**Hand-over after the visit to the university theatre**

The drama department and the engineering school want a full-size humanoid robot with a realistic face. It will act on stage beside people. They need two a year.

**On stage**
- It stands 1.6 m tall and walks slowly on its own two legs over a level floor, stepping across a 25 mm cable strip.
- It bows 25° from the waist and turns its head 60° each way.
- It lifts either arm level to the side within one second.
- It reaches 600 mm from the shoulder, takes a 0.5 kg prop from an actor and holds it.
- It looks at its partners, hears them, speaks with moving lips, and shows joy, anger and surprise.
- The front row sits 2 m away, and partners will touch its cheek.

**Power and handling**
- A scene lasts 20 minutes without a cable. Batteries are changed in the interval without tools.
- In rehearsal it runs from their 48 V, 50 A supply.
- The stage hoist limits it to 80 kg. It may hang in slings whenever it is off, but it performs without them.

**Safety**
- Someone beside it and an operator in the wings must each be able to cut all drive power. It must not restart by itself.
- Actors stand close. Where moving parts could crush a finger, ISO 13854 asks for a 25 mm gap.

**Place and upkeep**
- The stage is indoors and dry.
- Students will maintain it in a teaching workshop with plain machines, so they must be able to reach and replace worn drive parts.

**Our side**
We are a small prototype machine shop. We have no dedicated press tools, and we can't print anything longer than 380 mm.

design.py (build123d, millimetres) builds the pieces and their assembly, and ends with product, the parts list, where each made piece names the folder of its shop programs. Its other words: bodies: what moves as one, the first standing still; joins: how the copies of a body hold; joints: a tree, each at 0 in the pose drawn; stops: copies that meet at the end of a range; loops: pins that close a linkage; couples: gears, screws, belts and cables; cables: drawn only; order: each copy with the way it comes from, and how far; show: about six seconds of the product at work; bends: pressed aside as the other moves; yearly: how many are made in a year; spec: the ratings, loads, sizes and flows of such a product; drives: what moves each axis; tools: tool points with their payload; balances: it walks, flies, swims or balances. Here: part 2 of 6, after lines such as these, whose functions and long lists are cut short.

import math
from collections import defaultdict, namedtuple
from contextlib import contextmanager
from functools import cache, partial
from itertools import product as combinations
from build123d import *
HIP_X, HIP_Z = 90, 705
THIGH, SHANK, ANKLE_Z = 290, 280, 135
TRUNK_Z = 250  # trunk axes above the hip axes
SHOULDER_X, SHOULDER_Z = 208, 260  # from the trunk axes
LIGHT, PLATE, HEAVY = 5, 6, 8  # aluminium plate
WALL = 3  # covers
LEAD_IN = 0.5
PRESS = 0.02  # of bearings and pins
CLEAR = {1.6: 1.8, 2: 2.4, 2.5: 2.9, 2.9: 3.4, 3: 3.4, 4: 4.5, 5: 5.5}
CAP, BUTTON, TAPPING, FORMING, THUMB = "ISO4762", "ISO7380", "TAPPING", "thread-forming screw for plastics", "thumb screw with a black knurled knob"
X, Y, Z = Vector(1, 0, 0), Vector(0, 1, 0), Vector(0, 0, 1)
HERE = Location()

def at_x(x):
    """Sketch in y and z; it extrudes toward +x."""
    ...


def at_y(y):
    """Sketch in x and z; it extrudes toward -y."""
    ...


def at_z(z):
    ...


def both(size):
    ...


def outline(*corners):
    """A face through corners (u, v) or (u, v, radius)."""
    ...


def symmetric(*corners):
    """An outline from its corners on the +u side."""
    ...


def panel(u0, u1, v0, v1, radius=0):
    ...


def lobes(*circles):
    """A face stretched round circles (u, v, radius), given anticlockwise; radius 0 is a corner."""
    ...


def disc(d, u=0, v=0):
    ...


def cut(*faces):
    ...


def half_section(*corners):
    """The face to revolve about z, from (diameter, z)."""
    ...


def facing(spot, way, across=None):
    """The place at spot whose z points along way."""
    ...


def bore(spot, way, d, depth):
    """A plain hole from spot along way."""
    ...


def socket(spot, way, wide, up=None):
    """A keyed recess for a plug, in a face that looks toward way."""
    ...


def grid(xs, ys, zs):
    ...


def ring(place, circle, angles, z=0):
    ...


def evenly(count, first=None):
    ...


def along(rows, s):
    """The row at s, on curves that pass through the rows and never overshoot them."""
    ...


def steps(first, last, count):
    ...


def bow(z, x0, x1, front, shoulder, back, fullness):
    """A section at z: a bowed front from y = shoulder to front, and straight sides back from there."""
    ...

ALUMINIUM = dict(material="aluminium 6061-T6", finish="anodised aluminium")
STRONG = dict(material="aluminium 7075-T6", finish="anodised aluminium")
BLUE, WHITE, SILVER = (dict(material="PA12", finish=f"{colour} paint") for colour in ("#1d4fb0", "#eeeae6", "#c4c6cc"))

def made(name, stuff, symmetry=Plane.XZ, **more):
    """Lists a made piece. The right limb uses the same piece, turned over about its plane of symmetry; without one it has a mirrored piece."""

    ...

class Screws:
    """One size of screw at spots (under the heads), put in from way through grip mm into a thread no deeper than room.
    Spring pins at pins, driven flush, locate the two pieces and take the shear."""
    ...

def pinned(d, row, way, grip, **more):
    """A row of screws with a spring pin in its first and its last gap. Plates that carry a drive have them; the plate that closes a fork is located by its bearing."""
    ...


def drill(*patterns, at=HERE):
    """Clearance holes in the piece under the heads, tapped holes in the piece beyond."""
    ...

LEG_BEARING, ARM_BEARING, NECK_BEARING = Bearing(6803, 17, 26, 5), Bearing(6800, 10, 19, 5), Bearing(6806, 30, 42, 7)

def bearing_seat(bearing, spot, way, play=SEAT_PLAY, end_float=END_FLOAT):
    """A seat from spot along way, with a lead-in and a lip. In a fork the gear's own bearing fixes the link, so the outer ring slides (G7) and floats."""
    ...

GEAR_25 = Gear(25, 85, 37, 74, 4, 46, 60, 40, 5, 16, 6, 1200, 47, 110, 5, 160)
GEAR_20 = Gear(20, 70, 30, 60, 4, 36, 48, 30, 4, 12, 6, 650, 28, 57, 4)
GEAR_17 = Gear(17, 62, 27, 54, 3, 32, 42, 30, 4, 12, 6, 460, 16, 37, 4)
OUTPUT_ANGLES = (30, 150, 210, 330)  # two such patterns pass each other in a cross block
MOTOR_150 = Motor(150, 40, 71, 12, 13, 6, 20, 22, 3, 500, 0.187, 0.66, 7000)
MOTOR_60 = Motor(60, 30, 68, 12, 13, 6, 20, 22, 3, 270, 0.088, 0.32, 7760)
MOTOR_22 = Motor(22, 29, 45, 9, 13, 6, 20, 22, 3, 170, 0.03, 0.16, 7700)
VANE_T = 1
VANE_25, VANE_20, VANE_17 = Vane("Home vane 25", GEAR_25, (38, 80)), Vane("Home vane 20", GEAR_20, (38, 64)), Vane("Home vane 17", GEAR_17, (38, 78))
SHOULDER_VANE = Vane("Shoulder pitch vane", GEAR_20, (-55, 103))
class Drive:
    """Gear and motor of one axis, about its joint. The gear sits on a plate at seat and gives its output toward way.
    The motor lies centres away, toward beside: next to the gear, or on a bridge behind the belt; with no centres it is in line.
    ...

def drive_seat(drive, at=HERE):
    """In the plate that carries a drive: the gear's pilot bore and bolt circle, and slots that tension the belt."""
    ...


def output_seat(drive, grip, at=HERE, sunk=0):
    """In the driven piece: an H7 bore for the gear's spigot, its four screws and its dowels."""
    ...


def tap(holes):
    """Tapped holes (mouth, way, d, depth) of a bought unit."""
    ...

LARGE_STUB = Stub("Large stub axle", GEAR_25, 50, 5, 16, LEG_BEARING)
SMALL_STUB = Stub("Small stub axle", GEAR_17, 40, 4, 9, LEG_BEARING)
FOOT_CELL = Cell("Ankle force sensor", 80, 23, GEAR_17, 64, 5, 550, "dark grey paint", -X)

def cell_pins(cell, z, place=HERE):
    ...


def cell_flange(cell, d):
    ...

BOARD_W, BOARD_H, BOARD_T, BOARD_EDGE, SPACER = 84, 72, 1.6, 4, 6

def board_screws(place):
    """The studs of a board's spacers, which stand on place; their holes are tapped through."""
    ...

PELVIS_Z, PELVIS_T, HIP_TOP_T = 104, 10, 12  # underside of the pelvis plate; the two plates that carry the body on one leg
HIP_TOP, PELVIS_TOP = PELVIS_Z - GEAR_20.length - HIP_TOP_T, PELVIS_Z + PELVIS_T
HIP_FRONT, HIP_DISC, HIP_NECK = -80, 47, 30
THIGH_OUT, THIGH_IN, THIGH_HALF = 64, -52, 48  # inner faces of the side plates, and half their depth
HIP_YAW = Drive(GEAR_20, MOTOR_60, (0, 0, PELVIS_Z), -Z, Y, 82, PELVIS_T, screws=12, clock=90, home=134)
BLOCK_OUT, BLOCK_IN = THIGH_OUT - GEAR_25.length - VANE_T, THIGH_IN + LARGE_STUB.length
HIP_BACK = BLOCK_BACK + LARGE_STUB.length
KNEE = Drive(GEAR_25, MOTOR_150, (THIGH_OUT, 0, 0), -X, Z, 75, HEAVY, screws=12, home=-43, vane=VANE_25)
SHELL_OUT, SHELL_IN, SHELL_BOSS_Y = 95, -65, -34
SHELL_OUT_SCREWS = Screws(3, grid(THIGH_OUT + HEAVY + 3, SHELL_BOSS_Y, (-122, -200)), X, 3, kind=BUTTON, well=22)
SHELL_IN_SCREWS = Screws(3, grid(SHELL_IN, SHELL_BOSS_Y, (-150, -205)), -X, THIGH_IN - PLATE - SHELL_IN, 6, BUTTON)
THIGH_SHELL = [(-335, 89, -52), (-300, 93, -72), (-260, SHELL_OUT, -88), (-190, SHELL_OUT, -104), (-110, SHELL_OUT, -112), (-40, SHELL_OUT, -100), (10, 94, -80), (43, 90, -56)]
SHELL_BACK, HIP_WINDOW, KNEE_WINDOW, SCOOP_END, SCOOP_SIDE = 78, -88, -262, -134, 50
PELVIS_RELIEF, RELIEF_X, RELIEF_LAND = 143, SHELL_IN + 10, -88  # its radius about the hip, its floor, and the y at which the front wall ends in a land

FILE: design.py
KNOB_BOSS, INSERT_LENGTH = 9, 6  # the seats of two knobs on the cheek's rear edge
KNOBS = Screws(4, grid(SHELL_OUT + 1, SHELL_BACK - 9, (-178, -238)), X, 0, 8, THUMB)


def thigh_shape(wall=0):
    rows = [(z, *along(THIGH_SHELL, z)) for z in steps(THIGH_SHELL[0][0] - 3, THIGH_SHELL[-1][0] + 3, 16)]
    return Solid.make_loft([bow(z, SHELL_IN + wall, out - wall, front + wall * 1.1, -28, SHELL_BACK + 10, 3.6) for z, out, front in rows])


@made("Thigh shell", WHITE, None)
def make_thigh_shell():
    low, high = THIGH_SHELL[0][0], THIGH_SHELL[-1][0]
    with BuildPart() as shell:
        add(thigh_shape())
        with BuildSketch(at_x(SCOOP_SIDE)):  # the scoop under the hip
            add(outline((-120, SCOOP_END - 8), (-101, SCOOP_END + 6, 6), (-99, HIP_WINDOW + 20), (-120, HIP_WINDOW + 20)))
        scoop = extrude(amount=-92, mode=Mode.PRIVATE)
        add(scoop, mode=Mode.SUBTRACT)
        with BuildSketch(at_x(SCOOP_SIDE + WALL)):
            add(outline((-120, SCOOP_END - 12), (-101 + WALL, SCOOP_END + 4, 6), (-99 + WALL, HIP_WINDOW + 20), (-120, HIP_WINDOW + 20)))
        backing = extrude(amount=-92 - 2 * WALL, mode=Mode.PRIVATE)
        with BuildSketch(at_x(SCOOP_SIDE)):  # its side wall ends square below the corner of the hip's window
            add(panel(-120, -90, HIP_WINDOW + WALL, HIP_WINDOW + 20))
        backing -= extrude(amount=WALL, mode=Mode.PRIVATE)
        add(thigh_shape(WALL) - backing, mode=Mode.SUBTRACT)
        with BuildSketch(at_x(0)):  # the cheeks, from the side
            add(outline((-130, high), (SHELL_BACK, high, 50), (SHELL_BACK, low + 45, 40), (25, low, 30), (-130, low)))
        extrude(amount=120, both=True, mode=Mode.INTERSECT)
        with BuildSketch(at_y(0)):  # open in front of the hip, on its inner side, and over the knee
            add(outline((-80, 60), (-80, HIP_WINDOW + 12), (-45, HIP_WINDOW + 6, 30), (0, HIP_WINDOW - 8, 120), (54, HIP_WINDOW + 2, 8), (54, 20, 30), (76, 60)))
            add(outline((-46, low - 5), (-40, KNEE_WINDOW, 5), (68, KNEE_WINDOW, 5), (76, low - 5)))
        extrude(amount=140, both=True, mode=Mode.SUBTRACT)
        with BuildSketch(at_x(RELIEF_X)):  # its inner wall passes the pelvis as the leg rises
            Circle(PELVIS_RELIEF)
        extrude(amount=-20, mode=Mode.SUBTRACT)
        with BuildSketch(at_x(RELIEF_X)):  # a land on the inside, where the relief runs out of the front wall
            Circle(PELVIS_RELIEF)
            add(panel(RELIEF_LAND, 0, -PELVIS_RELIEF, 0), mode=Mode.INTERSECT)
        extrude(amount=2 * WALL, mode=Mode.SUBTRACT)
        with BuildSketch(at_y(-60)):  # three slots through the front wall over the knee
            with Locations([(14, KNEE_WINDOW + 9 * k) for k in (1, 2, 3)]):
                SlotOverall(100, 2.5)
        extrude(amount=60, mode=Mode.SUBTRACT)
        with BuildSketch(at_y(-40)):  # a flute in the cheek beside the hip
            with Locations((70, -26)):
                SlotOverall(70, 9, rotation=90)
        add(extrude(amount=80, mode=Mode.PRIVATE) - thigh_shape(1), mode=Mode.SUBTRACT)
        for spot in KNOBS.spots:
            add(Solid.make_cylinder(6, KNOB_BOSS, Plane(spot, z_dir=-X)))
            bore(spot, -X, KNOBS.d + 1, KNOB_BOSS)
        for spot in SHELL_OUT_SCREWS.spots:
            add(Solid.make_cylinder(6, SHELL_OUT - 1 - THIGH_OUT - HEAVY, Plane((THIGH_OUT + HEAVY, spot.Y, spot.Z), z_dir=X)))
            bore(spot, X, 7.5, 30)
        for spot in SHELL_IN_SCREWS.spots:
            add(Solid.make_cylinder(5, SHELL_IN_SCREWS.grip - 1, Plane(spot + X, z_dir=X)))
        drill(SHELL_OUT_SCREWS, SHELL_IN_SCREWS)
    return shell.part


@made("Thigh shell right", WHITE)
def make_thigh_shell_right():
    return mirror(make_thigh_shell(), Plane.YZ)


# ---------------------------------------------------------------- shank, about the knee
AT_ANKLE = Pos(0, 0, -SHANK)
SHANK_OUT, SHANK_IN, SHANK_HALF, SHANK_TOP = 58, BLOCK_IN + PLATE, 38, -62
SHANK_WEB_TOP, SHANK_WEB_END, SHANK_BAR = -76, -160, -210
SHANK_RELIEF, SHANK_RELIEF_ENDS = PLATE / 2, (17 - SHANK, 76 - SHANK)  # in the inner plate, for the roll motor; the bar seats on its floor
ANKLE_PITCH = Drive(GEAR_20, MOTOR_150, (SHANK_OUT, 0, 0), -X, Z, 96, screws=12, clock=90, home=-52, vane=VANE_20, lead=-Y)
KNEE_LUG_SCREWS = pinned(4, grid(BLOCK_OUT - HEAVY / 2, (-24, -8, 8, 24), SHANK_TOP - HEAVY), -Z, HEAVY, kind=BUTTON)
KNEE_STUB_SCREWS = Screws(5, ring(KNEE.out, GEAR_25.out_circle, OUTPUT_ANGLES, BLOCK_OUT - BLOCK_IN + LARGE_STUB.flange), -X, LARGE_STUB.flange, 7)
SHANK_BOARD = facing(((SHANK_OUT + SHANK_IN) / 2, -PLATE / 2, (SHANK_WEB_TOP + SHANK_WEB_END) / 2), -Y)


def shank_screws(x, way, top_row, relief=0):
    """Through a side plate: into the top plate, into the web, and into the front bar."""
    web, bar = grid(x, 0, (SHANK_WEB_TOP - 24, SHANK_WEB_END + 24)), grid(x, (6 - SHANK_HALF, 16 - SHANK_HALF), SHANK_BAR)
    return top_row(4, grid(x, (-28, 0, 28), SHANK_TOP - HEAVY / 2), way, PLATE, kind=BUTTON), Screws(3, web, way, PLATE, kind=BUTTON), Screws(3, bar, way, PLATE - relief, kind=BUTTON)


SHANK_OUT_SCREWS, SHANK_IN_SCREWS = shank_screws(SHANK_OUT + PLATE, X, pinned), shank_screws(SHANK_IN - PLATE, -X, Screws, SHANK_RELIEF)


@made("Knee lug", STRONG)
def make_knee_lug():
    with BuildPart() as lug:
        with BuildSketch(at_x(BLOCK_OUT - HEAVY)):
            add(lobes((0, 0, 30), (-32, SHANK_TOP, 0), (32, SHANK_TOP, 0)))
        extrude(amount=HEAVY)
        output_seat(KNEE, HEAVY)
        drill(KNEE_LUG_SCREWS)
    return lug.part


@made("Shank top plate", ALUMINIUM)
def make_shank_top_plate():
    with BuildPart() as plate:
        with BuildSketch(at_z(SHANK_TOP - HEAVY)):
            add(panel(SHANK_IN, SHANK_OUT, -SHANK_HALF, SHANK_HALF))
            cut(panel(-14, 10, -28, 28, 8))  # cable way
        extrude(amount=HEAVY)
        drill(KNEE_LUG_SCREWS, *SHANK_OUT_SCREWS, *SHANK_IN_SCREWS)
    return plate.part


@made("Shank outer plate", ALUMINIUM, at_x(SHANK_OUT + PLATE / 2))
def make_shank_outer_plate():
    with BuildPart() as plate:
        with BuildSketch(at_x(SHANK_OUT)):
            add(lobes((0, -SHANK, SHANK_HALF), (SHANK_HALF - 3, SHANK_TOP, 3), (3 - SHANK_HALF, SHANK_TOP, 3)))
            cut(panel(-28, -9, SHANK_WEB_END, SHANK_WEB_TOP - 8, 7), panel(9, 28, SHANK_WEB_END, SHANK_WEB_TOP - 8, 7))
        extrude(amount=PLATE)
        drive_seat(ANKLE_PITCH, AT_ANKLE)
        drill(*SHANK_OUT_SCREWS)
    return plate.part


@made("Shank inner plate", ALUMINIUM)
def make_shank_inner_plate():
    with BuildPart() as plate:
        with BuildSketch(at_x(SHANK_IN - PLATE)):
            add(lobes((0, 0, 28), (20 - SHANK_HALF, -55, 20), (20 - SHANK_HALF, SHANK_BAR - 8, 20), (0, -SHANK, 21), (SHANK_HALF - 20, SHANK_BAR - 8, 20), (SHANK_HALF - 20, -55, 20)))
            cut(panel(-28, -9, SHANK_WEB_END, SHANK_WEB_TOP - 8, 7), panel(9, 28, SHANK_WEB_END, SHANK_WEB_TOP - 8, 7), disc(LARGE_STUB.gear.spigot))
        extrude(amount=PLATE)
        with BuildSketch(at_x(SHANK_IN)):  # the roll motor leans into this
            add(panel(-SHANK_HALF, SHANK_HALF, *SHANK_RELIEF_ENDS))
        extrude(amount=-SHANK_RELIEF, mode=Mode.SUBTRACT)
        bearing_seat(LEG_BEARING, (SHANK_IN, 0, -SHANK), -X)
        drill(KNEE_STUB_SCREWS, *SHANK_IN_SCREWS)
        for spot in SHANK_IN_SCREWS[2].spots:  # for the other leg's bar
            bore((spot.X, -spot.Y, spot.Z), X, CLEAR[3], PLATE)
    return plate.part


@made("Shank web", ALUMINIUM)
def make_shank_web():
    with BuildPart() as web:
        with BuildSketch(at_y(PLATE / 2)):
            add(panel(SHANK_IN, SHANK_OUT, SHANK_WEB_END, SHANK_WEB_TOP))
            cut(panel(SHANK_IN + 18, SHANK_OUT - 18, SHANK_WEB_END + 16, SHANK_WEB_TOP - 16, 8))
        extrude(amount=PLATE)
        drill(*SHANK_OUT_SCREWS, *SHANK_IN_SCREWS, board_screws(SHANK_BOARD))
    return web.part


@made("Shank bar", ALUMINIUM, at_z(SHANK_BAR))
def make_shank_bar():
    with BuildPart() as bar:
        with BuildSketch(at_z(SHANK_BAR - PLATE / 2)):
            inner, edge, foot = 21 - SHANK_HALF, 9 - SHANK_HALF, SHANK_IN - SHANK_RELIEF
            add(outline((foot, -SHANK_HALF), (SHANK_OUT, -SHANK_HALF), (SHANK_OUT, inner), (SHANK_OUT - 14, inner), (SHANK_OUT - 14, edge, 6), (SHANK_IN + 14, edge, 6), (SHANK_IN + 14, inner), (foot, inner)))
        extrude(amount=PLATE)
        drill(*SHANK_OUT_SCREWS, *SHANK_IN_SCREWS)
    return bar.part


# ---------------------------------------------------------------- ankle and foot, about the ankle's centre
ANKLE_SEAT, ANKLE_FRONT, YOKE_Z = 67, -37, -67
ANKLE_ROLL = Drive(GEAR_20, MOTOR_60, (0, ANKLE_SEAT, 0), -Y, Z, 51, screws=12, home=142, vane=VANE_20)
ANKLE_YAW = Drive(GEAR_17, MOTOR_22, (0, 0, YOKE_Z), -Z, Y, 57, home=42, vane=VANE_17)
ANKLE_OUT, ANKLE_IN = SHANK_OUT - GEAR_20.length - VANE_T, SHANK_IN + SMALL_STUB.length
ANKLE_BLOCK_FRONT, ANKLE_BLOCK_BACK = ANKLE_FRONT + SMALL_STUB.length, ANKLE_SEAT - GEAR_20.length - VANE_T
YOKE_BACK_SCREWS = pinned(3, grid((-29, -18, 18, 29), ANKLE_SEAT + PLATE / 2, YOKE_Z), -Z, PLATE)
YOKE_FRONT_SCREWS = Screws(3, grid((-14, 0, 14), ANKLE_FRONT - PLATE / 2, YOKE_Z), -Z, PLATE)
PAD = 4
SOLE_Z = PAD - ANKLE_Z
TOE, HEEL, FOOT_HALF = -160, 96, 78
SOLE_SCREWS = Screws(5, ring(HERE, FOOT_CELL.circle, evenly(4), SOLE_Z), -Z, PLATE, 8, BUTTON, pins=cell_pins(FOOT_CELL, SOLE_Z, Rot(0, 0, 90)))
COVER_SCREWS = Screws(2.9, grid(both(FOOT_HALF - 9), (-95, -12), SOLE_Z), -Z, PLATE, 10, TAPPING)


@made("Ankle block", STRONG, Plane.XY)
def make_ankle_block():
    """Solid, so that the tie bolts clamp metal along their whole length."""
    with BuildPart() as block:
        with BuildSketch():
            add(panel(ANKLE_IN, ANKLE_OUT, ANKLE_BLOCK_FRONT, ANKLE_BLOCK_BACK, 2))
        extrude(amount=SMALL_STUB.d / 2, both=True)
        output_seat(ANKLE_PITCH, ANKLE_OUT - ANKLE_IN)
        output_seat(ANKLE_ROLL, ANKLE_BLOCK_BACK - ANKLE_BLOCK_FRONT)
    return block.part


@made("Ankle roll plate", ALUMINIUM, at_y(ANKLE_SEAT + PLATE / 2))
def make_ankle_roll_plate():
    low = YOKE_Z + PLATE
    with BuildPart() as plate:
        with BuildSketch(at_y(ANKLE_SEAT + PLATE)):
            add([lobes((0, 0, 35), (0, ANKLE_ROLL.centres, 18)), lobes((0, 0, 35), (-33, low, 0), (33, low, 0))])
            cut(panel(-14, 14, low - 10, low + 18, 5))  # the yaw belt passes here
        extrude(amount=PLATE)
        drive_seat(ANKLE_ROLL)
        drill(YOKE_BACK_SCREWS)
    return plate.part


@made("Ankle front plate", ALUMINIUM, Plane.YZ)
def make_ankle_front_plate():
    low = YOKE_Z + PLATE
    with BuildPart() as plate:
        with BuildSketch(at_y(ANKLE_FRONT)):
            add(lobes((0, 0, 23), (-20, low, 0), (20, low, 0)))
        extrude(amount=PLATE)
        bearing_seat(LEG_BEARING, (0, ANKLE_FRONT, 0), -Y)
        drill(YOKE_FRONT_SCREWS, cap_screws((0, ANKLE_FRONT - PLATE, 0)))
    return plate.part


CAP_D, CAP_T, CAP_CIRCLE = 46, 3, 37


def cap_screws(spot):
    return Screws(3, ring(facing(spot, -Y), CAP_CIRCLE, evenly(4), CAP_T), -Y, CAP_T, 5, BUTTON)


@made("Bearing cap", ALUMINIUM)
def make_bearing_cap():
    with BuildPart() as cap:
        revolve(half_section((0, 0), (CAP_D, 0), (CAP_D, CAP_T - LEAD_IN), (CAP_D - 2 * LEAD_IN, CAP_T), (0, CAP_T)), Axis.Z)
        drill(Screws(3, ring(HERE, CAP_CIRCLE, evenly(4), CAP_T), Z, CAP_T))
    return cap.part


@made("Ankle yaw plate", ALUMINIUM, at_z(YOKE_Z + PLATE / 2))
def make_ankle_yaw_plate():
    with BuildPart() as plate:
        with BuildSketch(at_z(YOKE_Z)):
            add(symmetric((22, ANKLE_FRONT - PLATE, 2), (46, -8, 30), (33, ANKLE_SEAT + PLATE + 2, 3), (10, ANKLE_YAW.centres + 17, 20)))
        extrude(amount=PLATE)
        drive_seat(ANKLE_YAW)
        drill(YOKE_BACK_SCREWS, YOKE_FRONT_SCREWS)
    return plate.part


@made("Ankle sensor flange", ALUMINIUM)
def make_ankle_sensor_flange():
    return cell_flange(FOOT_CELL, FOOT_CELL.d)


def footprint(inset=0, toe=TOE, taper=0):
    """The foot's plan, with cut-off corners."""
    half, toe, heel = FOOT_HALF - inset - taper, toe + inset, HEEL - inset - taper
    return symmetric((half - 28, toe, 14), (half, toe + 42, 30), (half, heel - 30, 25), (half - 26, heel, 20))


@made("Sole plate", ALUMINIUM, Plane.YZ)
def make_sole_plate():
    with BuildPart() as sole:
        with BuildSketch(at_z(SOLE_Z)):
            add(footprint(1, TOE - 5))  # its lip stands out under the toe, in two halves
            cut(panel(-15, 15, TOE - 20, TOE + 2, 4))
        extrude(amount=PLATE)
        drill(SOLE_SCREWS, COVER_SCREWS)
    return sole.part


@made("Sole pad", dict(material="rubber NR", finish="black rubber"), Plane.YZ)
def make_sole_pad():
    with BuildPart() as pad:
        with BuildSketch(at_z(-ANKLE_Z)):
            add(footprint(2))
            cut(*(disc(12, p.X, p.Y) for p in SOLE_SCREWS.spots), *(disc(7, p.X, p.Y) for p in COVER_SCREWS.spots))
        extrude(amount=PAD)
    return pad.part


# height above the floor, toe, taper: a round toe cap, and a hollow instep behind it
FOOT_COVER = [(10, TOE, 0), (28, TOE - 1, -1), (35, TOE + 3, -0.5), (41, TOE + 11, 0), (45, TOE + 24, 0.5), (50, -108, 1), (55, -90, 2), (64, -72, 3), (80, -20, 5)]
COLLAR = 3


@made("Foot cover", BLUE, Plane.YZ)
def make_foot_cover():
    low, opening = SOLE_Z + PLATE, lambda more: symmetric((FOOT_HALF - 11 + more, -62 - more, 38 + more), (FOOT_HALF - 11 + more, HEEL - 9 + more, 34 + more))
    with BuildPart() as cover:
        outside = loft([at_z(z - ANKLE_Z) * footprint(0, toe, taper) for z, toe, taper in FOOT_COVER], ruled=True)
        with BuildSketch(at_z(-ANKLE_Z + 55)):  # a raised collar round the opening
            add(opening(3.5))
        add(extrude(amount=FOOT_COVER[-1][0] - 55, mode=Mode.PRIVATE) & outside.moved(Pos(0, 0, COLLAR)))
        loft([at_z(z - ANKLE_Z - WALL) * footprint(WALL, toe, taper) for z, toe, taper in FOOT_COVER], ruled=True, mode=Mode.SUBTRACT)
        with BuildSketch(at_z(-ANKLE_Z + 45)):  # the ankle turns in this opening
            add(opening(0))
        extrude(amount=60, mode=Mode.SUBTRACT)
        with BuildSketch(at_z(low)):
            add([lobes((p.X, p.Y, 4.5), (p.X + math.copysign(4, p.X), p.Y, 4)) for p in COVER_SCREWS.spots])
        extrude(amount=14)
        drill(COVER_SCREWS)
    return cover.part


# ================================================================ pelvis and waist, about the middle between the hips
PELVIS_FRONT, PELVIS_BACK = -102, 103  # inner faces of its upright plates
DECK_Z = 145
WAIST_ROLL = Drive(GEAR_25, MOTOR_150, (0, PELVIS_BACK, 0), -Y, -Z, 68, HEAVY, screws=12, home=148, lead=Z)
WAIST_YAW = Drive(GEAR_20, MOTOR_150, (0, 0, DECK_Z + HEAVY), Z, -Y, 57, HEAVY, screws=12, home=144, bridge=True, lead=Y)
LUG_FRONT, LUG_BACK, LUG_HALF = PELVIS_FRONT + SMALL_STUB.length, PELVIS_BACK - GEAR_25.length, 17
# The waist rocks in two windows of the pelvis plate. At full roll their ends stay over 25 mm from lugs and motor bridge (ISO 13854, fingers); beside a lug no finger enters
LUG_WINDOW, BRIDGE_WINDOW, LUG_PLAY = 78, 82, 3.5
PELVIS_FRONT_SCREWS = Screws(3, grid((-60, -20, 20, 60), PELVIS_FRONT - PLATE / 2, PELVIS_TOP), Z, PELVIS_T)
PELVIS_BACK_SCREWS = pinned(4, grid((-33, -11, 11, 33), PELVIS_BACK + HEAVY / 2, PELVIS_TOP), Z, PELVIS_T)
DECK_SCREWS = [pinned(4, grid((-12, 0, 12), y, DECK_Z + HEAVY), Z, HEAVY) for y in (LUG_FRONT + HEAVY / 2, LUG_BACK - HEAVY / 2)]
WAIST_STUB_PLACE = facing((0, LUG_FRONT, 0), -Y)
WAIST_STUB_SCREWS = Screws(4, ring(WAIST_STUB_PLACE, GEAR_17.out_circle, OUTPUT_ANGLES, SMALL_STUB.flange), -Y, SMALL_STUB.flange, HEAVY)

# Boxed units stand on z = 0. They are screwed from behind their plate or, where no driver reaches that, through their case
Unit = namedtuple("Unit", "name order_as size holes screw grams finish sockets pitch through", defaults=[11, False])
GYRO = Unit("Gyro", "three-axis gyro and inclinometer 5 V", (40, 30, 20), (30, 20), 3, 40, "black plastic", [(Z, 1, 1)])
# A pack holds 40 sub-C cells (23 x 43) upright, in two layers of five staggered rows of four: 104 x 86 x 103. Its case has 2 mm walls, and 10 mm at the door's end for fuse, socket and screw bosses
BATTERY = Unit("Battery pack", "NiMH battery pack 48 V 4.2 Ah, 40 sub-C cells in a case, with thermal cut-out, thermistor and a fuse 80 V 40 A at its socket", (108, 92, 117), (60, 50), 4, 3200, "dark green plastic", [(-Z, 1, 1)])
COMPUTER = Unit("Computer", "embedded computer 2.0 GHz, 12 V 40 W, with fan, USB, RS232, audio, and CAN ports that give 12 V 2 A", (170, 90, 52), (150, 70), 3, 1400, "black paint", [(X, 6, 1), (-X, 6, 1)])
LOGIC_SUPPLY = Unit("Logic converter", "DC-DC converter 36 to 75 V in, 12 V 15 A out, current limited", (62, 58, 26), (50, 46), 3, 220, "aluminium", [(Y, 2, 1)])
SERVO_SUPPLY = Unit("Servo converter", "DC-DC converter 36 to 75 V in, 6 V 20 A out, current limited", (62, 58, 26), (50, 46), 3, 220, "aluminium", [(Y, 2, 1)])
CONTACTOR = Unit("Contactor", "DC contactor 80 V 100 A with timed precharge resistor, coil 12 V with diode, with terminal block", (56, 44, 40), (32, 32), 3, 190, "black plastic", [(-Y, 3, 1), (-X, 1, 1), (X, 1, 1), (Y, 1, 1)], 16)
DIODE = Unit("Diode module", "ideal diode module 80 V 60 A", (40, 30, 30), (30, 20), 3, 60, "black plastic", [(-X, 1, 1), (X, 1, 1)], 16)  # input, output
CHOPPER = Unit("Brake chopper", "shunt regulator with its resistor, set to 58 V, 30 A peak", (41, 94, 20), (31, 82), 3, 150, "aluminium", [(-Y, 1, 1)], through=True)
SAFETY_RELAY = Unit("Safety relay", "two-channel emergency stop relay 12 V with monitored start", (82, 23, 60), (70, 13), 3, 130, "yellow plastic", [(Z, 6, 1)])
FUSE = Unit("Fuse holder", "fuse holder with fuse 80 V 50 A", (24, 44, 24), (16, 32), 3, 35, "black plastic", [(Y, 1, 1), (-Y, 1, 1)], 16, True)
FUSE_BLOCK = Unit("Fuse block", "covered fuse block, main fuse 80 A and nine ways, with fuses 80 V 5 to 30 A", (100, 28, 22), (86, 16), 3, 120, "black plastic", [(Y, 7, 1), (-Z, 3, 1)], 14)
LOGIC_FUSES = Unit("Logic fuse module", "electronic fuse module 12 V, self-resetting, five ways of 7.5, 5, 1, 1 and 0.5 A", (56, 40, 20), (46, 30), 3, 50, "black plastic", [(Z, 3, 2)], through=True)
RADIO_STOP = Unit("Radio stop receiver", "radio emergency stop receiver 12 V with its hand-held transmitter; two safety contacts, which also open if the link is lost", (34, 70, 24), (24, 58), 3, 80, "yellow plastic", [(Y, 2, 2), (-X, 1, 1)], 9, True)
INLET = Unit("Power inlet", "keyed touch-proof power inlet 48 V 50 A", (36, 24, 24), (26, 14), 3, 30, "red plastic", [(Z, 1, 1), (Y, 1, 1)], 16)
FINNED = COMPUTER, LOGIC_SUPPLY, SERVO_SUPPLY


def unit_holes(unit):
    return [(p, Z, unit.screw, 2.6 * unit.screw) for p in grid(both(unit.holes[0] / 2), both(unit.holes[1] / 2), 0)[:: 1 if unit.grams > 500 else 3]]


def unit_screws(unit, place, grip):
    high, way = unit.size[2], Plane(place).z_dir
    if unit.through:
        return Screws(unit.screw, [(place * Pos(hole[0] + Z * high)).position for hole in unit_holes(unit)], way, high, min(grip + 2, 6))
    return Screws(unit.screw, [(place * Pos(hole[0] - Z * grip)).position for hole in unit_holes(unit)], -way, grip, 2.2 * unit.screw, BUTTON)


def unit_sockets(unit):
    """Columns and rows of them in the middle of a face."""
    middle, line = Vector(0, 0, unit.size[2] / 2), lambda count: [unit.pitch * (k - (count - 1) / 2) for k in range(count)]
    centre = lambda way: middle + way * abs(way.dot(Vector(unit.size))) / 2 - Z * (4 if unit in FINNED else 0)
    return [facing(centre(way), way) * Pos(u, v, 0) for way, columns, rows in unit.sockets for v in line(rows) for u in line(columns)]


def make_unit(unit):
    long, wide, high = unit.size
    with BuildPart() as box:
        with BuildSketch():
            RectangleRounded(long, wide, 2)
        extrude(amount=high)
        if unit in FINNED:
            with BuildSketch(at_z(high)):
                with GridLocations(8, 1, long // 8, 1):
                    Rectangle(5, wide)
            extrude(amount=-8, mode=Mode.SUBTRACT)
        for place in unit_sockets(unit):
            socket(place.position, Plane(place).z_dir, unit.pitch - 2)
        if unit.through:
            drill(unit_screws(unit, HERE, PLATE))
        else:
            tap(unit_holes(unit))
    return box.part


GYRO_PLACE, PELVIS_CLIP = facing((0, 20, PELVIS_Z), -Z), facing((36, PELVIS_BACK + HEAVY, 72), Y, Z)


@made("Pelvis plate", ALUMINIUM)
def make_pelvis_plate():
    with BuildPart() as plate:
        with BuildSketch(at_z(PELVIS_Z)):
            wing = HIP_X + 42
            add(symmetric((LUG_WINDOW + 8, PELVIS_FRONT - PLATE, 6), (BRIDGE_WINDOW + 18, -66, 30), (wing, -30, 25), (wing, 40, 40), (HIP_X + 20, PELVIS_BACK + HEAVY, 12)))
            cut(symmetric((LUG_WINDOW, LUG_FRONT - LUG_PLAY, LUG_PLAY), (BRIDGE_WINDOW, -76, 20), (BRIDGE_WINDOW, -38, LUG_PLAY), (56, -30, 8)))
            cut(panel(-LUG_WINDOW, LUG_WINDOW, LUG_BACK - HEAVY - LUG_PLAY, LUG_BACK + LUG_PLAY, LUG_PLAY))
        extrude(amount=PELVIS_T)
        drive_seat(HIP_YAW, Pos(HIP_X, 0, 0))
        add(mirror(plate.part, Plane.YZ, mode=Mode.PRIVATE), mode=Mode.INTERSECT)
        drill(PELVIS_FRONT_SCREWS, PELVIS_BACK_SCREWS, unit_screws(GYRO, GYRO_PLACE, PELVIS_T))
    return plate.part


@made("Pelvis front plate", ALUMINIUM)
def make_pelvis_front_plate():
    with BuildPart() as plate:
        with BuildSketch(at_y(PELVIS_FRONT)):
            add([symmetric((31, 0), (31, 88, 6), (80, 88, 3), (80, PELVIS_Z)), disc(62)])
            with Locations((0, 52)):
                SlotOverall(40, 20, mode=Mode.SUBTRACT)
        extrude(amount=PLATE)
        bearing_seat(LEG_BEARING, (0, PELVIS_FRONT, 0), -Y)
        drill(PELVIS_FRONT_SCREWS, cap_screws((0, PELVIS_FRONT - PLATE, 0)))
    return plate.part


@made("Pelvis back plate", ALUMINIUM)
def make_pelvis_back_plate():
    with BuildPart() as plate:
        with BuildSketch(at_y(PELVIS_BACK + HEAVY)):
            add([lobes((0, -WAIST_ROLL.centres, 21), (0, 0, 52)), lobes((0, 0, 52), (42, PELVIS_Z, 0), (-42, PELVIS_Z, 0))])
            cut(panel(-26, 26, 56, PELVIS_Z - 20, 8))
        extrude(amount=HEAVY)
        drive_seat(WAIST_ROLL)
        drill(PELVIS_BACK_SCREWS)
    return plate.part


@made("Waist back lug", STRONG)
def make_waist_back_lug():
    with BuildPart() as lug:
        with BuildSketch(at_y(LUG_BACK)):
            add(lobes((0, 0, 28), (LUG_HALF, DECK_Z, 0), (-LUG_HALF, DECK_Z, 0)))
        extrude(amount=HEAVY)
        output_seat(WAIST_ROLL, HEAVY)
        drill(*DECK_SCREWS)
    return lug.part


@made("Waist front lug", STRONG)
def make_waist_front_lug():
    with BuildPart() as lug:
        with BuildSketch(at_y(LUG_FRONT + HEAVY)):
            add(lobes((0, 0, 20), (LUG_HALF, DECK_Z, 0), (-LUG_HALF, DECK_Z, 0)))
            cut(disc(SMALL_STUB.gear.spigot))
        extrude(amount=HEAVY)
        drill(*DECK_SCREWS, WAIST_STUB_SCREWS)
    return lug.part


@made("Waist deck", STRONG)
def make_waist_deck():
    with BuildPart() as deck:
        with BuildSketch(at_z(DECK_Z)):
            add(symmetric((22, LUG_FRONT, 3), (38, -20, 40), (38, 28, 20), (20, LUG_BACK, 3)))
        extrude(amount=HEAVY)
        drive_seat(WAIST_YAW)
        drill(*DECK_SCREWS)
    return deck.part


# ---------------------------------------------------------------- trunk, about its two axes
TRUNK_BASE = DECK_Z + HEAVY + GEAR_20.length - TRUNK_Z
TRUNK_HALF, FLOOR_Z = 32, 95
TRUNK_PITCH = Drive(GEAR_25, MOTOR_150, (THIGH_OUT, 0, 0), -X, -Y, 85, HEAVY, screws=12, home=33, vane=VANE_25, lead=-Z)
TRUNK_ROLL = Drive(GEAR_25, MOTOR_150, (0, -HIP_FRONT, 0), -Y, Z, 68, HEAVY, screws=12, home=33, vane=VANE_25)
TRUNK_OUT_SCREWS = pinned(4, grid(THIGH_OUT + HEAVY / 2, (-24, -8, 8, 24), TRUNK_BASE), -Z, HEAVY)
TRUNK_IN_SCREWS = Screws(3, grid(THIGH_IN - PLATE / 2, (-24, -8, 8, 24), TRUNK_BASE), -Z, HEAVY)
GUARD_ARM_X, GUARD_ARM_W, GUARD_ARM_H = 44, 11, 14
GUARD_SCREWS = Screws(3, grid(both(GUARD_ARM_X), (-26, -12), TRUNK_BASE - GUARD_ARM_H), -Z, GUARD_ARM_H, 6, BUTTON)
AT_TRUNK = Pos(0, 0, TRUNK_Z)


@made("Trunk base", STRONG)
def make_trunk_base():
    with BuildPart() as base:
        with BuildSketch(at_z(TRUNK_BASE)):
            add(panel(THIGH_IN - PLATE, THIGH_OUT + HEAVY, -TRUNK_HALF, TRUNK_HALF, 2))
        extrude(amount=HEAVY)
        output_seat(WAIST_YAW, HEAVY, Pos(0, 0, -TRUNK_Z))
        drill(TRUNK_OUT_SCREWS, TRUNK_IN_SCREWS, GUARD_SCREWS)
    return base.part


@made("Trunk pitch plate", ALUMINIUM)
def make_trunk_pitch_plate():
    low = TRUNK_BASE + HEAVY
    with BuildPart() as plate:
        with BuildSketch(at_x(THIGH_OUT)):
            add(lobes((0, 0, THIGH_HALF), (-TRUNK_PITCH.centres, 0, 23), (-TRUNK_HALF, low, 0), (TRUNK_HALF, low, 0)))
        extrude(amount=HEAVY)
        drive_seat(TRUNK_PITCH)
        drill(TRUNK_OUT_SCREWS)
    return plate.part


@made("Trunk side plate", ALUMINIUM)
def make_trunk_side_plate():
    low = TRUNK_BASE + HEAVY
    with BuildPart() as plate:
        with BuildSketch(at_x(THIGH_IN - PLATE)):
            add(lobes((0, 0, 24), (-TRUNK_HALF, low, 0), (TRUNK_HALF, low, 0)))
        extrude(amount=PLATE)
        bearing_seat(LEG_BEARING, (THIGH_IN, 0, 0), -X)
        drill(TRUNK_IN_SCREWS)
    return plate.part


# ---------------------------------------------------------------- chest frame, about the trunk's axes
CHEST_HALF, CHEST_FRONT, CHEST_BACK, CHEST_TOP = 118, -60, 106, 301
FLOOR_TOP, ROOF_TOP, SHELF_Z, SIDE_X = FLOOR_Z + HEAVY, CHEST_TOP + HEAVY, 198, CHEST_HALF - HEAVY / 2
AT_SHOULDER = Pos(SHOULDER_X, 0, SHOULDER_Z)
SHOULDER_PITCH = Drive(GEAR_20, MOTOR_60, (CHEST_HALF - SHOULDER_X, 0, 0), X, Y, 60, HEAVY, screws=12, home=-55, vane=SHOULDER_VANE, bridge=True)
ROLL_PLATE_SCREWS = pinned(4, grid((-30, -10, 10, 30), HEAVY / 2 - HIP_FRONT, FLOOR_TOP), Z, HEAVY)
CHEST_LUG_SCREWS = Screws(4, grid((-16, 0, 16), -HIP_BACK - PLATE, FLOOR_Z + HEAVY / 2), -Y, PLATE)
FLOOR_SCREWS = [Screws(4, grid(x, (-54, -36, 88, 99), FLOOR_Z), -Z, HEAVY, pins=grid(x, -45, FLOOR_Z)) for x in both(SIDE_X)]
ROOF_SCREWS = Screws(4, grid(both(SIDE_X), (-44, 35, 90), ROOF_TOP), Z, HEAVY, kind=BUTTON)
SHELF_SCREWS = Screws(3, grid(CHEST_HALF, (-20, 60), SHELF_Z + PLATE / 2), X, HEAVY, kind=BUTTON)
FRONT_SCREWS = Screws(4, grid(both(SIDE_X), CHEST_FRONT - PLATE, (140, 270)), -Y, PLATE, kind=BUTTON)
BACK_SCREWS = Screws(4, grid(both(SIDE_X), CHEST_BACK + PLATE, (150, 260)), Y, PLATE, kind=BUTTON)
CHEST_SHELL_SCREWS = Screws(3, grid(CHEST_HALF + 3, -42, (124, 172)), X, 3, kind=BUTTON, well=45)
# Each pack is screwed to its door; with the arm raised, it slides out sideways on the floor to be charged
BATTERY_PLACE, BATTERY_ROOM = facing((CHEST_HALF, 26, FLOOR_TOP + BATTERY.size[1] / 2), -X, Y), 2
DOOR_TAIL, DOOR_HALF = 66, 26  # both thumb screws lie behind the pack, clear of the chest shell
DOOR_SCREWS = Screws(4, [(BATTERY_PLACE * Pos(DOOR_TAIL, v, -LIGHT)).position for v in both(DOOR_HALF)], X, LIGHT, 7, THUMB)
COMPUTERS = [(COMPUTER, facing((0, CHEST_FRONT - PLATE, z), -Y)) for z in (156, 250)]
ON_SHELF = [(unit, Pos(x, y, SHELF_Z + PLATE) * Rot(0, 0, turn)) for unit, x, y, turn in ((LOGIC_SUPPLY, -48, -20, 0), (SERVO_SUPPLY, 48, -20, 0), (CONTACTOR, 0, 62, 0), (DIODE, -86, 62, 0), (DIODE, 86, 62, 180))]
ON_FLOOR = [(unit, Pos(x, -44, FLOOR_TOP)) for unit, x in ((DIODE, -48), (SAFETY_RELAY, 68))]
UNDER_FLOOR = [(unit, facing((x, y, FLOOR_Z), -Z)) for unit, x, y in ((INLET, -80, 91), (FUSE, -80, 30), (CHOPPER, 72, 14), (RADIO_STOP, -44, 6))]
BOARD_ROWS, DRIVER_HALF = (259, 172, 85), 134
SIDE_BOARDS, MIDDLE_BOARDS = ([facing((x, CHEST_BACK + PLATE, z), Y, across) for z in BOARD_ROWS] for x, across in ((80, Z), (0, X)))
CHEST_BOARDS = [*SIDE_BOARDS, *MIDDLE_BOARDS, *(Pos(-2 * b.position.X, 0, 0) * b for b in SIDE_BOARDS)]
SIDE_CLIP, BACK_CLIPS = facing((CHEST_HALF - 9, 20, FLOOR_Z), -Z, Y), [facing((127, CHEST_BACK + PLATE, z), Y, Z) for z in (215, 55)]
EYE_BOLTS, EYE_THREAD, EYE_SHANK = grid(both(88), (-38, 44), ROOF_TOP), 8, 13
STOP_BUTTON, MAIN_SWITCH, START_BUTTON = grid((68, -68, -96), 90, ROOF_TOP)
FUSE_BLOCK_PLACE, LOGIC_FUSES_PLACE, BUTTON_HOLE = Pos(0, 90, ROOF_TOP), facing((-68, 0, CHEST_TOP), -Z, Y), 16.2
BACK_HALF, BACK_Y, BACK_LOW, BACK_HIGH = 142, 178, 34, 312  # the cover over the driver boards
BACK_COVER_SCREWS = Screws(3, grid(both(126), CHEST_BACK + PLATE + WALL, (100, 296)), Y, WALL, 5, BUTTON, well=BACK_Y - CHEST_BACK - PLATE)
BACK_COVER_HOLE = 3.8  # takes up the print's scatter between the far screws


@made("Trunk roll plate", ALUMINIUM)
def make_trunk_roll_plate():
    with BuildPart() as plate:
        with BuildSketch(at_y(HEAVY - HIP_FRONT)):
            add(lobes((0, 0, HIP_DISC), (40, FLOOR_Z, 0), (-40, FLOOR_Z, 0)))
        extrude(amount=HEAVY)
        drive_seat(TRUNK_ROLL)
        drill(ROLL_PLATE_SCREWS)
    return plate.part

@made("Trunk front plate", ALUMINIUM)
def make_trunk_front_plate():
    with BuildPart() as plate:
        with BuildSketch(at_y(-HIP_BACK)):
            add(lobes((0, 0, 22), (24, FLOOR_TOP, 0), (-24, FLOOR_TOP, 0)))
            cut(panel(-11, 11, 26, FLOOR_Z - 10, 6))
        extrude(amount=PLATE)
        bearing_seat(LEG_BEARING, (0, -HIP_BACK, 0), -Y)
        drill(CHEST_LUG_SCREWS)
    return plate.part


@made("Chest floor", ALUMINIUM)
def make_chest_floor():
    with BuildPart() as floor:
        with BuildSketch(at_z(FLOOR_Z)):
            add(panel(-CHEST_HALF, CHEST_HALF, CHEST_FRONT, CHEST_BACK, 2))
            cut(panel(-28, 28, CHEST_FRONT - 20, -HIP_BACK, 3.5), panel(48, 100, 80, 100, 7), panel(-104, -76, -54, -28, 8))
        extrude(amount=HEAVY)
        drill(ROLL_PLATE_SCREWS, CHEST_LUG_SCREWS, *FLOOR_SCREWS, *(unit_screws(*fitted, HEAVY) for fitted in ON_FLOOR + UNDER_FLOOR))
    return floor.part


@made("Chest side plate", ALUMINIUM, at_x(SIDE_X))
def make_chest_side_plate():
    middle, half = BATTERY_PLACE.position.Y, BATTERY.size[0] / 2 + BATTERY_ROOM
    with BuildPart() as plate:
        with BuildSketch(at_x(CHEST_HALF - HEAVY)):
            add(panel(CHEST_FRONT, CHEST_BACK, FLOOR_TOP, CHEST_TOP))
            cut(panel(middle - half, middle + half, FLOOR_Z - 10, FLOOR_TOP + BATTERY.size[1] + BATTERY_ROOM, 4))
            cut(panel(34, 94, SHELF_Z + 9, SHELF_Z + 33, 8))  # cable way
        extrude(amount=HEAVY)
        drive_seat(SHOULDER_PITCH, AT_SHOULDER)
        drill(*FLOOR_SCREWS, ROOF_SCREWS, SHELF_SCREWS, FRONT_SCREWS, BACK_SCREWS, CHEST_SHELL_SCREWS, DOOR_SCREWS)
    return plate.part


@made("Battery door", ALUMINIUM, at_z(BATTERY_PLACE.position.Z))
def make_battery_door():
    with BuildPart() as door:
        with BuildSketch(Plane(BATTERY_PLACE)):
            add(panel(-38, DOOR_TAIL + 8, -DOOR_HALF - 7, DOOR_HALF + 7, 7))
            cut(panel(-14, 14, -10, 10, 7))  # the plug passes here
        extrude(amount=-LIGHT)
        drill(DOOR_SCREWS, unit_screws(BATTERY, BATTERY_PLACE, LIGHT))
    return door.part


@made("Chest shelf", ALUMINIUM)
def make_chest_shelf():
    with BuildPart() as shelf:
        with BuildSketch(at_z(SHELF_Z)):
            add(panel(HEAVY - CHEST_HALF, CHEST_HALF - HEAVY, -52, 88, 2))
            cut(panel(-90, 90, 14, 32, 8), *(panel(x - 11, x + 11, -70, -26, 7) for x in (-91, 0, 91)))  # cable ways
        extrude(amount=PLATE)
        drill(SHELF_SCREWS, *(unit_screws(*fitted, PLATE) for fitted in ON_SHELF))
        drill(SHELF_SCREWS, at=Pos(0, 40, 0) * Rot(0, 0, 180))
    return shelf.part


@made("Computer plate", ALUMINIUM)
def make_computer_plate():
    with BuildPart() as plate:
        with BuildSketch(at_y(CHEST_FRONT)):
            add(panel(-CHEST_HALF, CHEST_HALF, FLOOR_TOP + 6, CHEST_TOP - 8, 6))
            cut(*(panel(-62, 62, z - 32, z + 32, 10) for z in (156, 250)), *(panel(x - 11, x + 11, 195, 262, 7) for x in both(97)))
        extrude(amount=PLATE)
        drill(FRONT_SCREWS, *(unit_screws(*fitted, PLATE) for fitted in COMPUTERS))
    return plate.part


@made("Driver plate", ALUMINIUM)
def make_driver_plate():
    with BuildPart() as plate:
        with BuildSketch(at_y(CHEST_BACK + PLATE)):
            add(panel(-DRIVER_HALF, DRIVER_HALF, 40, CHEST_TOP + 3, 6))
            cut(*(panel(b.position.X - 20, b.position.X + 20, b.position.Z - 24, b.position.Z + 24, 8) for b in CHEST_BOARDS))
            cut(*(panel(-32, 32, z - 6.5, z + 6.5, 6) for z in (215.5, 128.5)))  # cable ways
        extrude(amount=PLATE)
        drill(BACK_SCREWS, BACK_COVER_SCREWS, *map(board_screws, CHEST_BOARDS))
    return plate.part


def back_shape(wall):
    block = Solid.extrude(at_y(BACK_Y - wall) * panel(wall - BACK_HALF, BACK_HALF - wall, BACK_LOW + wall, BACK_HIGH - wall, 16 - wall), Y * (CHEST_BACK + PLATE + 1 - BACK_Y))
    return block.fillet(8 - wall, block.faces().sort_by(Axis.Y)[-1].edges())


@made("Back cover", dict(material="PA12", finish="black plastic"))
def make_back_cover():
    """Keeps hands and sling hooks off the driver boards. The harness leaves under its rim."""
    seat, tall = CHEST_BACK + PLATE, BACK_HIGH - BACK_LOW
    with BuildPart() as cover:
        add(back_shape(0))
        add(back_shape(WALL), mode=Mode.SUBTRACT)
        with BuildSketch(at_x(0)):
            add(outline((seat, BACK_HIGH - 20), (seat + 36, BACK_HIGH - 20, 14), (seat + 36, BACK_LOW - 1), (seat, BACK_LOW - 1)))
        extrude(amount=BACK_HALF + 1, both=True, mode=Mode.SUBTRACT)
        with BuildSketch(at_z(BACK_HIGH)):  # the leads from the fuse block come in here
            add(panel(-54, 54, seat - 20, seat + 48, 10))
        extrude(amount=-2 * WALL, mode=Mode.SUBTRACT)
        with BuildSketch(at_y(BACK_Y)):  # vents
            with Locations((0, BACK_LOW + tall / 2)), GridLocations(78, 12, 3, tall // 12 - 3):
                SlotOverall(64, 4)
        extrude(amount=2 * WALL, mode=Mode.SUBTRACT)
        for spot in BACK_COVER_SCREWS.spots:
            add(Solid.make_cylinder(6, BACK_Y - seat - 1, Plane(spot - Y * WALL, z_dir=Y)))
            bore(spot, Y, 7.5, BACK_Y - seat)
            bore(spot, -Y, BACK_COVER_HOLE, WALL)
    return cover.part


@made("Chest roof", ALUMINIUM)
def make_chest_roof():
    with BuildPart() as roof:
        with BuildSketch(at_z(CHEST_TOP)):
            add(panel(-CHEST_HALF, CHEST_HALF, CHEST_FRONT, CHEST_BACK, 4))
            cut(panel(-46, -26, -14, 34, 7), panel(26, 46, -14, 34, 7), panel(-24, 24, 81, 99, 7))  # cable ways
            cut(*(disc(EYE_THREAD, p.X, p.Y) for p in EYE_BOLTS), *(disc(BUTTON_HOLE, p.X, p.Y) for p in (STOP_BUTTON, MAIN_SWITCH, START_BUTTON)))
        extrude(amount=HEAVY)
        bearing_seat(NECK_BEARING, (0, 0, ROOF_TOP), -Z, -PRESS, 0)
        drill(ROOF_SCREWS, Screws(3, [p - Z * SPACER for p in NECK_POSTS], -Z, SPACER, PLATE), unit_screws(FUSE_BLOCK, FUSE_BLOCK_PLACE, HEAVY), unit_screws(LOGIC_FUSES, LOGIC_FUSES_PLACE, HEAVY))
    return roof.part


def make_eye_bolt():
    """DIN 580."""
    with BuildPart() as bolt:
        revolve(half_section((0, -EYE_SHANK), (EYE_THREAD, -EYE_SHANK), (EYE_THREAD, 0), (20, 0), (18, 6), (0, 6)), Axis.Z)
        add(Solid.make_torus(14, 4, Plane((0, 0, 18.5), z_dir=Y)))
    return bolt.part


def make_button(cap):
    with BuildPart() as button:
        revolve(half_section((0, -30), (15, -30), (15, -14), (16, -14), (16, 0), (24, 0), (24, 4), (14, 4), (14, 12), (cap, 12), (cap, 17), (0.7 * cap, 21), (0, 22)), Axis.Z)
    return button.part


# ---------------------------------------------------------------- chest shell and belly panel
# z, half width, front
CHEST_SHAPE = [(-115, 120, -118), (-70, 134, -138), (-30, 153, -164), (0, 164, -186), (45, 168, -206), (105, 164, -216), (175, 151, -214), (240, 136, -197), (285, 126, -170), (306, 120, -144), (322, 112, -112)]
CHEST_HEM, CHEST_CROWN, CHEST_EDGE, RECESS_R = -30, 316, -30, 93
BELLY_TOP, BELLY_END, BELLY_HALF, BIB_END, BIB_HALF, GUARD_R = 66, -106, 63, 208, 62, 156
VENT_BRIDGE = 2
BEAD_HIGH, BEAD_W, BEAD_ENDS = 2, 9, (60, 164)  # along each rear edge


@cache
def chest_shape(wall=0.0):
    rows = [(z, *along(CHEST_SHAPE, z)) for z in steps(CHEST_SHAPE[0][0], CHEST_SHAPE[-1][0], 24)]
    slope = lambda z: (along(CHEST_SHAPE, z + 2)[1] - along(CHEST_SHAPE, z - 2)[1]) / 4
    return Solid.make_loft([bow(z, wall - half, half - wall, front + wall * math.hypot(1, slope(z)), -72, 0, 3.3) for z, half, front in rows])


def belly_outline(more=0.0):
    half, lower = BELLY_HALF + more, BELLY_HALF - 10 + more
    return symmetric((lower, BELLY_END - more, lower - 0.1), (lower, CHEST_HEM - 8, 10), (half, CHEST_HEM + 4, 10), (half, BELLY_TOP + more, half - 0.1))


def vent_arcs(z, radii, middle, span, wide, count):
    """Concentric slots, each broken into count by narrow bridges."""
    ends = steps(middle - span / 2, middle + span / 2, count)
    with BuildSketch() as arcs:
        for radius, (first, last) in combinations(radii, zip(ends, ends[1:])):
            bridge = math.degrees((wide + VENT_BRIDGE) / 2 / radius)
            SlotArc(Edge.make_circle(radius, Plane((0, z, 0)), first + bridge, last - bridge), wide)
    return arcs.sketch


@made("Chest shell", SILVER)
def make_chest_shell():
    with BuildPart() as shell:
        add(chest_shape())
        with BuildSketch(at_x(0)):  # from the side: cut back at the shoulders
            add(outline((-240, CHEST_HEM), (CHEST_EDGE, CHEST_HEM, 40), (CHEST_EDGE, 200, 15), (-64, 222, 15), (-64, CHEST_CROWN), (-240, CHEST_CROWN)))
        extrude(amount=200, both=True, mode=Mode.INTERSECT)
        with BuildSketch(at_x(0)):  # the bead, and a round boss beside its lower end
            add([panel(CHEST_EDGE - BEAD_W, CHEST_EDGE - 1, *BEAD_ENDS, 3), disc(13, CHEST_EDGE - 20, BEAD_ENDS[0] + 7)])
        add(extrude(amount=200, both=True, mode=Mode.PRIVATE) & chest_shape(-BEAD_HIGH))
        hollow = split(chest_shape(WALL), at_z(CHEST_CROWN - WALL), Keep.BOTTOM, mode=Mode.PRIVATE)
        recesses = lambda wall: [Solid.make_cylinder(RECESS_R + wall, 60, Plane((side * (SHOULDER_X + COVER_IN - 2 - wall), 0, SHOULDER_Z), z_dir=X * side)) for side in both(1)]
        add([hollow - recesses(WALL), *recesses(0)], mode=Mode.SUBTRACT)  # the shoulder covers swing in the recesses
        with BuildSketch(at_y(-90)):  # grooves round the bib and down both flanks
            bib = lambda more: symmetric((BIB_HALF - 8 + more, BIB_END - more, BIB_HALF - 9), (BIB_HALF + 4 + more, 330))
            add(bib(4))
            cut(bib(-1))
            for side in both(1):
                add(outline((side * 87, 330), (side * 100, 190, 400), (side * 112, 90), (side * 114.5, 90), (side * 102.5, 190, 400), (side * 89.5, 330)))
        add(extrude(amount=150, mode=Mode.PRIVATE) - chest_shape(1.3), mode=Mode.SUBTRACT)
        with BuildSketch(at_y(-120)):
            add([belly_outline(0.6), vent_arcs(278, (31, 41, 51), 270, 120, 3.5, 4)])
        extrude(amount=120, mode=Mode.SUBTRACT)
        with BuildSketch(at_z(CHEST_CROWN - 10)):  # the neck stands in this
            Ellipse(82, 84)
        extrude(amount=20, mode=Mode.SUBTRACT)
        for side, spot in combinations(both(1), CHEST_SHELL_SCREWS.spots):
            foot = Vector(side * CHEST_HALF, spot.Y, spot.Z)
            add(Solid.make_cylinder(6.5, along(CHEST_SHAPE, spot.Z)[0] - CHEST_HALF - 0.8, Plane(foot, z_dir=X * side)))
            bore(foot + X * side * 3, X * side, 7.5, 60)
            bore(foot, X * side, CLEAR[3], 3)
    return shell.part


@made("Belly panel", SILVER)
def make_belly_panel():
    """Set into the chest shell from behind, and bonded by its rim."""
    with BuildPart() as belly:
        with BuildSketch(at_y(-100)):
            add(belly_outline(8))
        extrude(amount=140)
        add(chest_shape(-0.3), mode=Mode.INTERSECT)
        add(chest_shape(2 * WALL), mode=Mode.SUBTRACT)
        with BuildSketch(at_y(-90)):
            add(belly_outline(12))
            cut(belly_outline())
        add(extrude(amount=160, mode=Mode.PRIVATE) - chest_shape(WALL + 0.05), mode=Mode.SUBTRACT)
        with BuildSketch(at_y(-90)):
            add(panel(-90, 90, BELLY_END - 20, CHEST_HEM + 8))
            cut(belly_outline(-0.2))
            add([panel(-90, 90, BELLY_END - 20, CHEST_HEM), vent_arcs(-28, (48, 58, 68), 90, 96, 3, 4)])
        extrude(amount=160, mode=Mode.SUBTRACT)
    return belly.part


@made("Belly guard", SILVER)
def make_belly_guard():
    """Round about the trunk's axes, so that the chest's hem slides over it in a bow. Its two arms are."""
    half, foot = BELLY_HALF - 10, TRUNK_BASE - GUARD_ARM_H
    with BuildPart() as guard:
        with BuildSketch(at_y(-90)):
            add(symmetric((half, BELLY_END, half - 0.1), (half, 6, 8)))
        extrude(amount=80)
        Sphere(GUARD_R - WALL, mode=Mode.SUBTRACT)
        for x in both(GUARD_ARM_X):
            with BuildSketch(at_x(x)):
                add(outline((-6, TRUNK_BASE), (-TRUNK_HALF - 2, TRUNK_BASE), (-TRUNK_HALF - 2, TRUNK_BASE + 6), (-160, -42), (-160, -62), (-45, foot), (-6, foot)))
            extrude(amount=GUARD_ARM_W / 2, both=True)
        Sphere(GUARD_R, mode=Mode.INTERSECT)
        drill(GUARD_SCREWS)
    return guard.part


# ================================================================ arms
# ---------------------------------------------------------------- shoulder, about its centre
SHOULDER_BASE = CHEST_HALF + GEAR_20.length + VANE_T - SHOULDER_X
SHOULDER_BACK, SHOULDER_FRONT, LUG_END = 41, -38, -38
ROLL_MOTOR_LEAN, SHOULDER_HOME = 38, 106  # from upright, toward the neck; and on from there
SHOULDER_ROLL = Drive(GEAR_17, MOTOR_60, (0, SHOULDER_BACK, 0), -Y, Z.rotate(Axis.Y, -ROLL_MOTOR_LEAN), 48, clock=90 - ROLL_MOTOR_LEAN, home=SHOULDER_HOME, lead=-X)
ARM_LUG_BACK, ARM_LUG_FRONT = SHOULDER_BACK - GEAR_17.length, SHOULDER_FRONT + SMALL_STUB.length
BASE_X = SHOULDER_BASE + HEAVY / 2
SHOULDER_BACK_SCREWS = Screws(4, grid(BASE_X, SHOULDER_BACK + PLATE, (-20, 20)), Y, PLATE, kind=BUTTON, pins=grid(BASE_X, SHOULDER_BACK + PLATE, both(11)))
SHOULDER_FRONT_SCREWS = Screws(4, grid(BASE_X, SHOULDER_FRONT - PLATE, (-20, 20)), -Y, PLATE, kind=BUTTON)
COVER_FRONT, COVER_BACK, COVER_IN, COVER_OUT, COVER_TOP, COVER_END, COVER_BEVEL = -62, 36, -80, 46, 64, -38, 14
COVER_ROWS = [(COVER_FRONT, 12), (COVER_FRONT + 1.5, 8), (COVER_FRONT + 5, 4), (COVER_FRONT + 12, 1), (-36, 0), (COVER_BACK, 0)]  # y, and how far it draws in
LAMP, LAMP_D, LAMP_WELL, LAMP_LEAD = Vector(-10, COVER_FRONT + 14, 7), 50, 56, Vector(-0.6, 0, -0.8)  # in the right cover only
SHOULDER_COVER_SCREWS = Screws(3, grid(BASE_X, COVER_FRONT, (-9, 9)) + grid(BASE_X + 9, COVER_FRONT, 0), -Y, SHOULDER_FRONT - PLATE - COVER_FRONT, 5.5, BUTTON)


@made("Shoulder base", STRONG, Plane.XY)
def make_shoulder_base():
    with BuildPart() as base:
        with BuildSketch(at_x(SHOULDER_BASE)):
            add(panel(SHOULDER_FRONT, SHOULDER_BACK, -27, 27, 1))
        extrude(amount=HEAVY)
        output_seat(SHOULDER_PITCH, HEAVY)
        drill(SHOULDER_BACK_SCREWS, SHOULDER_FRONT_SCREWS)
    return base.part


@made("Shoulder roll plate", ALUMINIUM, at_y(SHOULDER_BACK + PLATE / 2))
def make_shoulder_roll_plate():
    motor, sensor = SHOULDER_ROLL.motor_place.position, SHOULDER_ROLL.sensor_place.position
    with BuildPart() as plate:
        with BuildSketch(at_y(SHOULDER_BACK + PLATE)):
            add(lobes((0, 0, 34), (motor.X, motor.Z, 17), (SHOULDER_BASE + 3, 26, 3), (SHOULDER_BASE + 3, -24, 3), (sensor.X, sensor.Z, 5)))
        extrude(amount=PLATE)
        drive_seat(SHOULDER_ROLL)
        drill(SHOULDER_BACK_SCREWS)
    return plate.part


@made("Shoulder front plate", ALUMINIUM, Plane.XY)
def make_shoulder_front_plate():
    with BuildPart() as plate:
        with BuildSketch(at_y(SHOULDER_FRONT)):
            add(lobes((0, 0, 20), (SHOULDER_BASE + 3, 23, 3), (SHOULDER_BASE + 3, -23, 3)))
        extrude(amount=PLATE)
        bearing_seat(LEG_BEARING, (0, SHOULDER_FRONT, 0), -Y)
        drill(SHOULDER_FRONT_SCREWS)
        for spot in SHOULDER_COVER_SCREWS.spots:
            bore((spot.X, SHOULDER_FRONT, spot.Z), -Y, 3, PLATE)
    return plate.part


def cover_section(y, inset, wall=0.0):
    out, top, low, past = COVER_OUT - inset - wall, COVER_TOP - inset * 0.7 - wall, COVER_END + inset * 0.5, 2 * wall
    return at_y(y) * outline((COVER_IN - past, low - past), (out, low + 6 - past, 4), (out - 4, 18, 50 - inset), (-12 - inset / 2, top - 2, 66 - inset), (COVER_IN - past, top))


def cover_bevel(more):
    """The wedge under the lower front edge, which is turned in."""
    size = COVER_BEVEL + 20 + more
    return Solid.extrude(at_x(-100) * outline((COVER_FRONT - 10, COVER_END - 10), (COVER_FRONT - 10 + size, COVER_END - 10), (COVER_FRONT - 10, COVER_END - 10 + size)), X * 200)
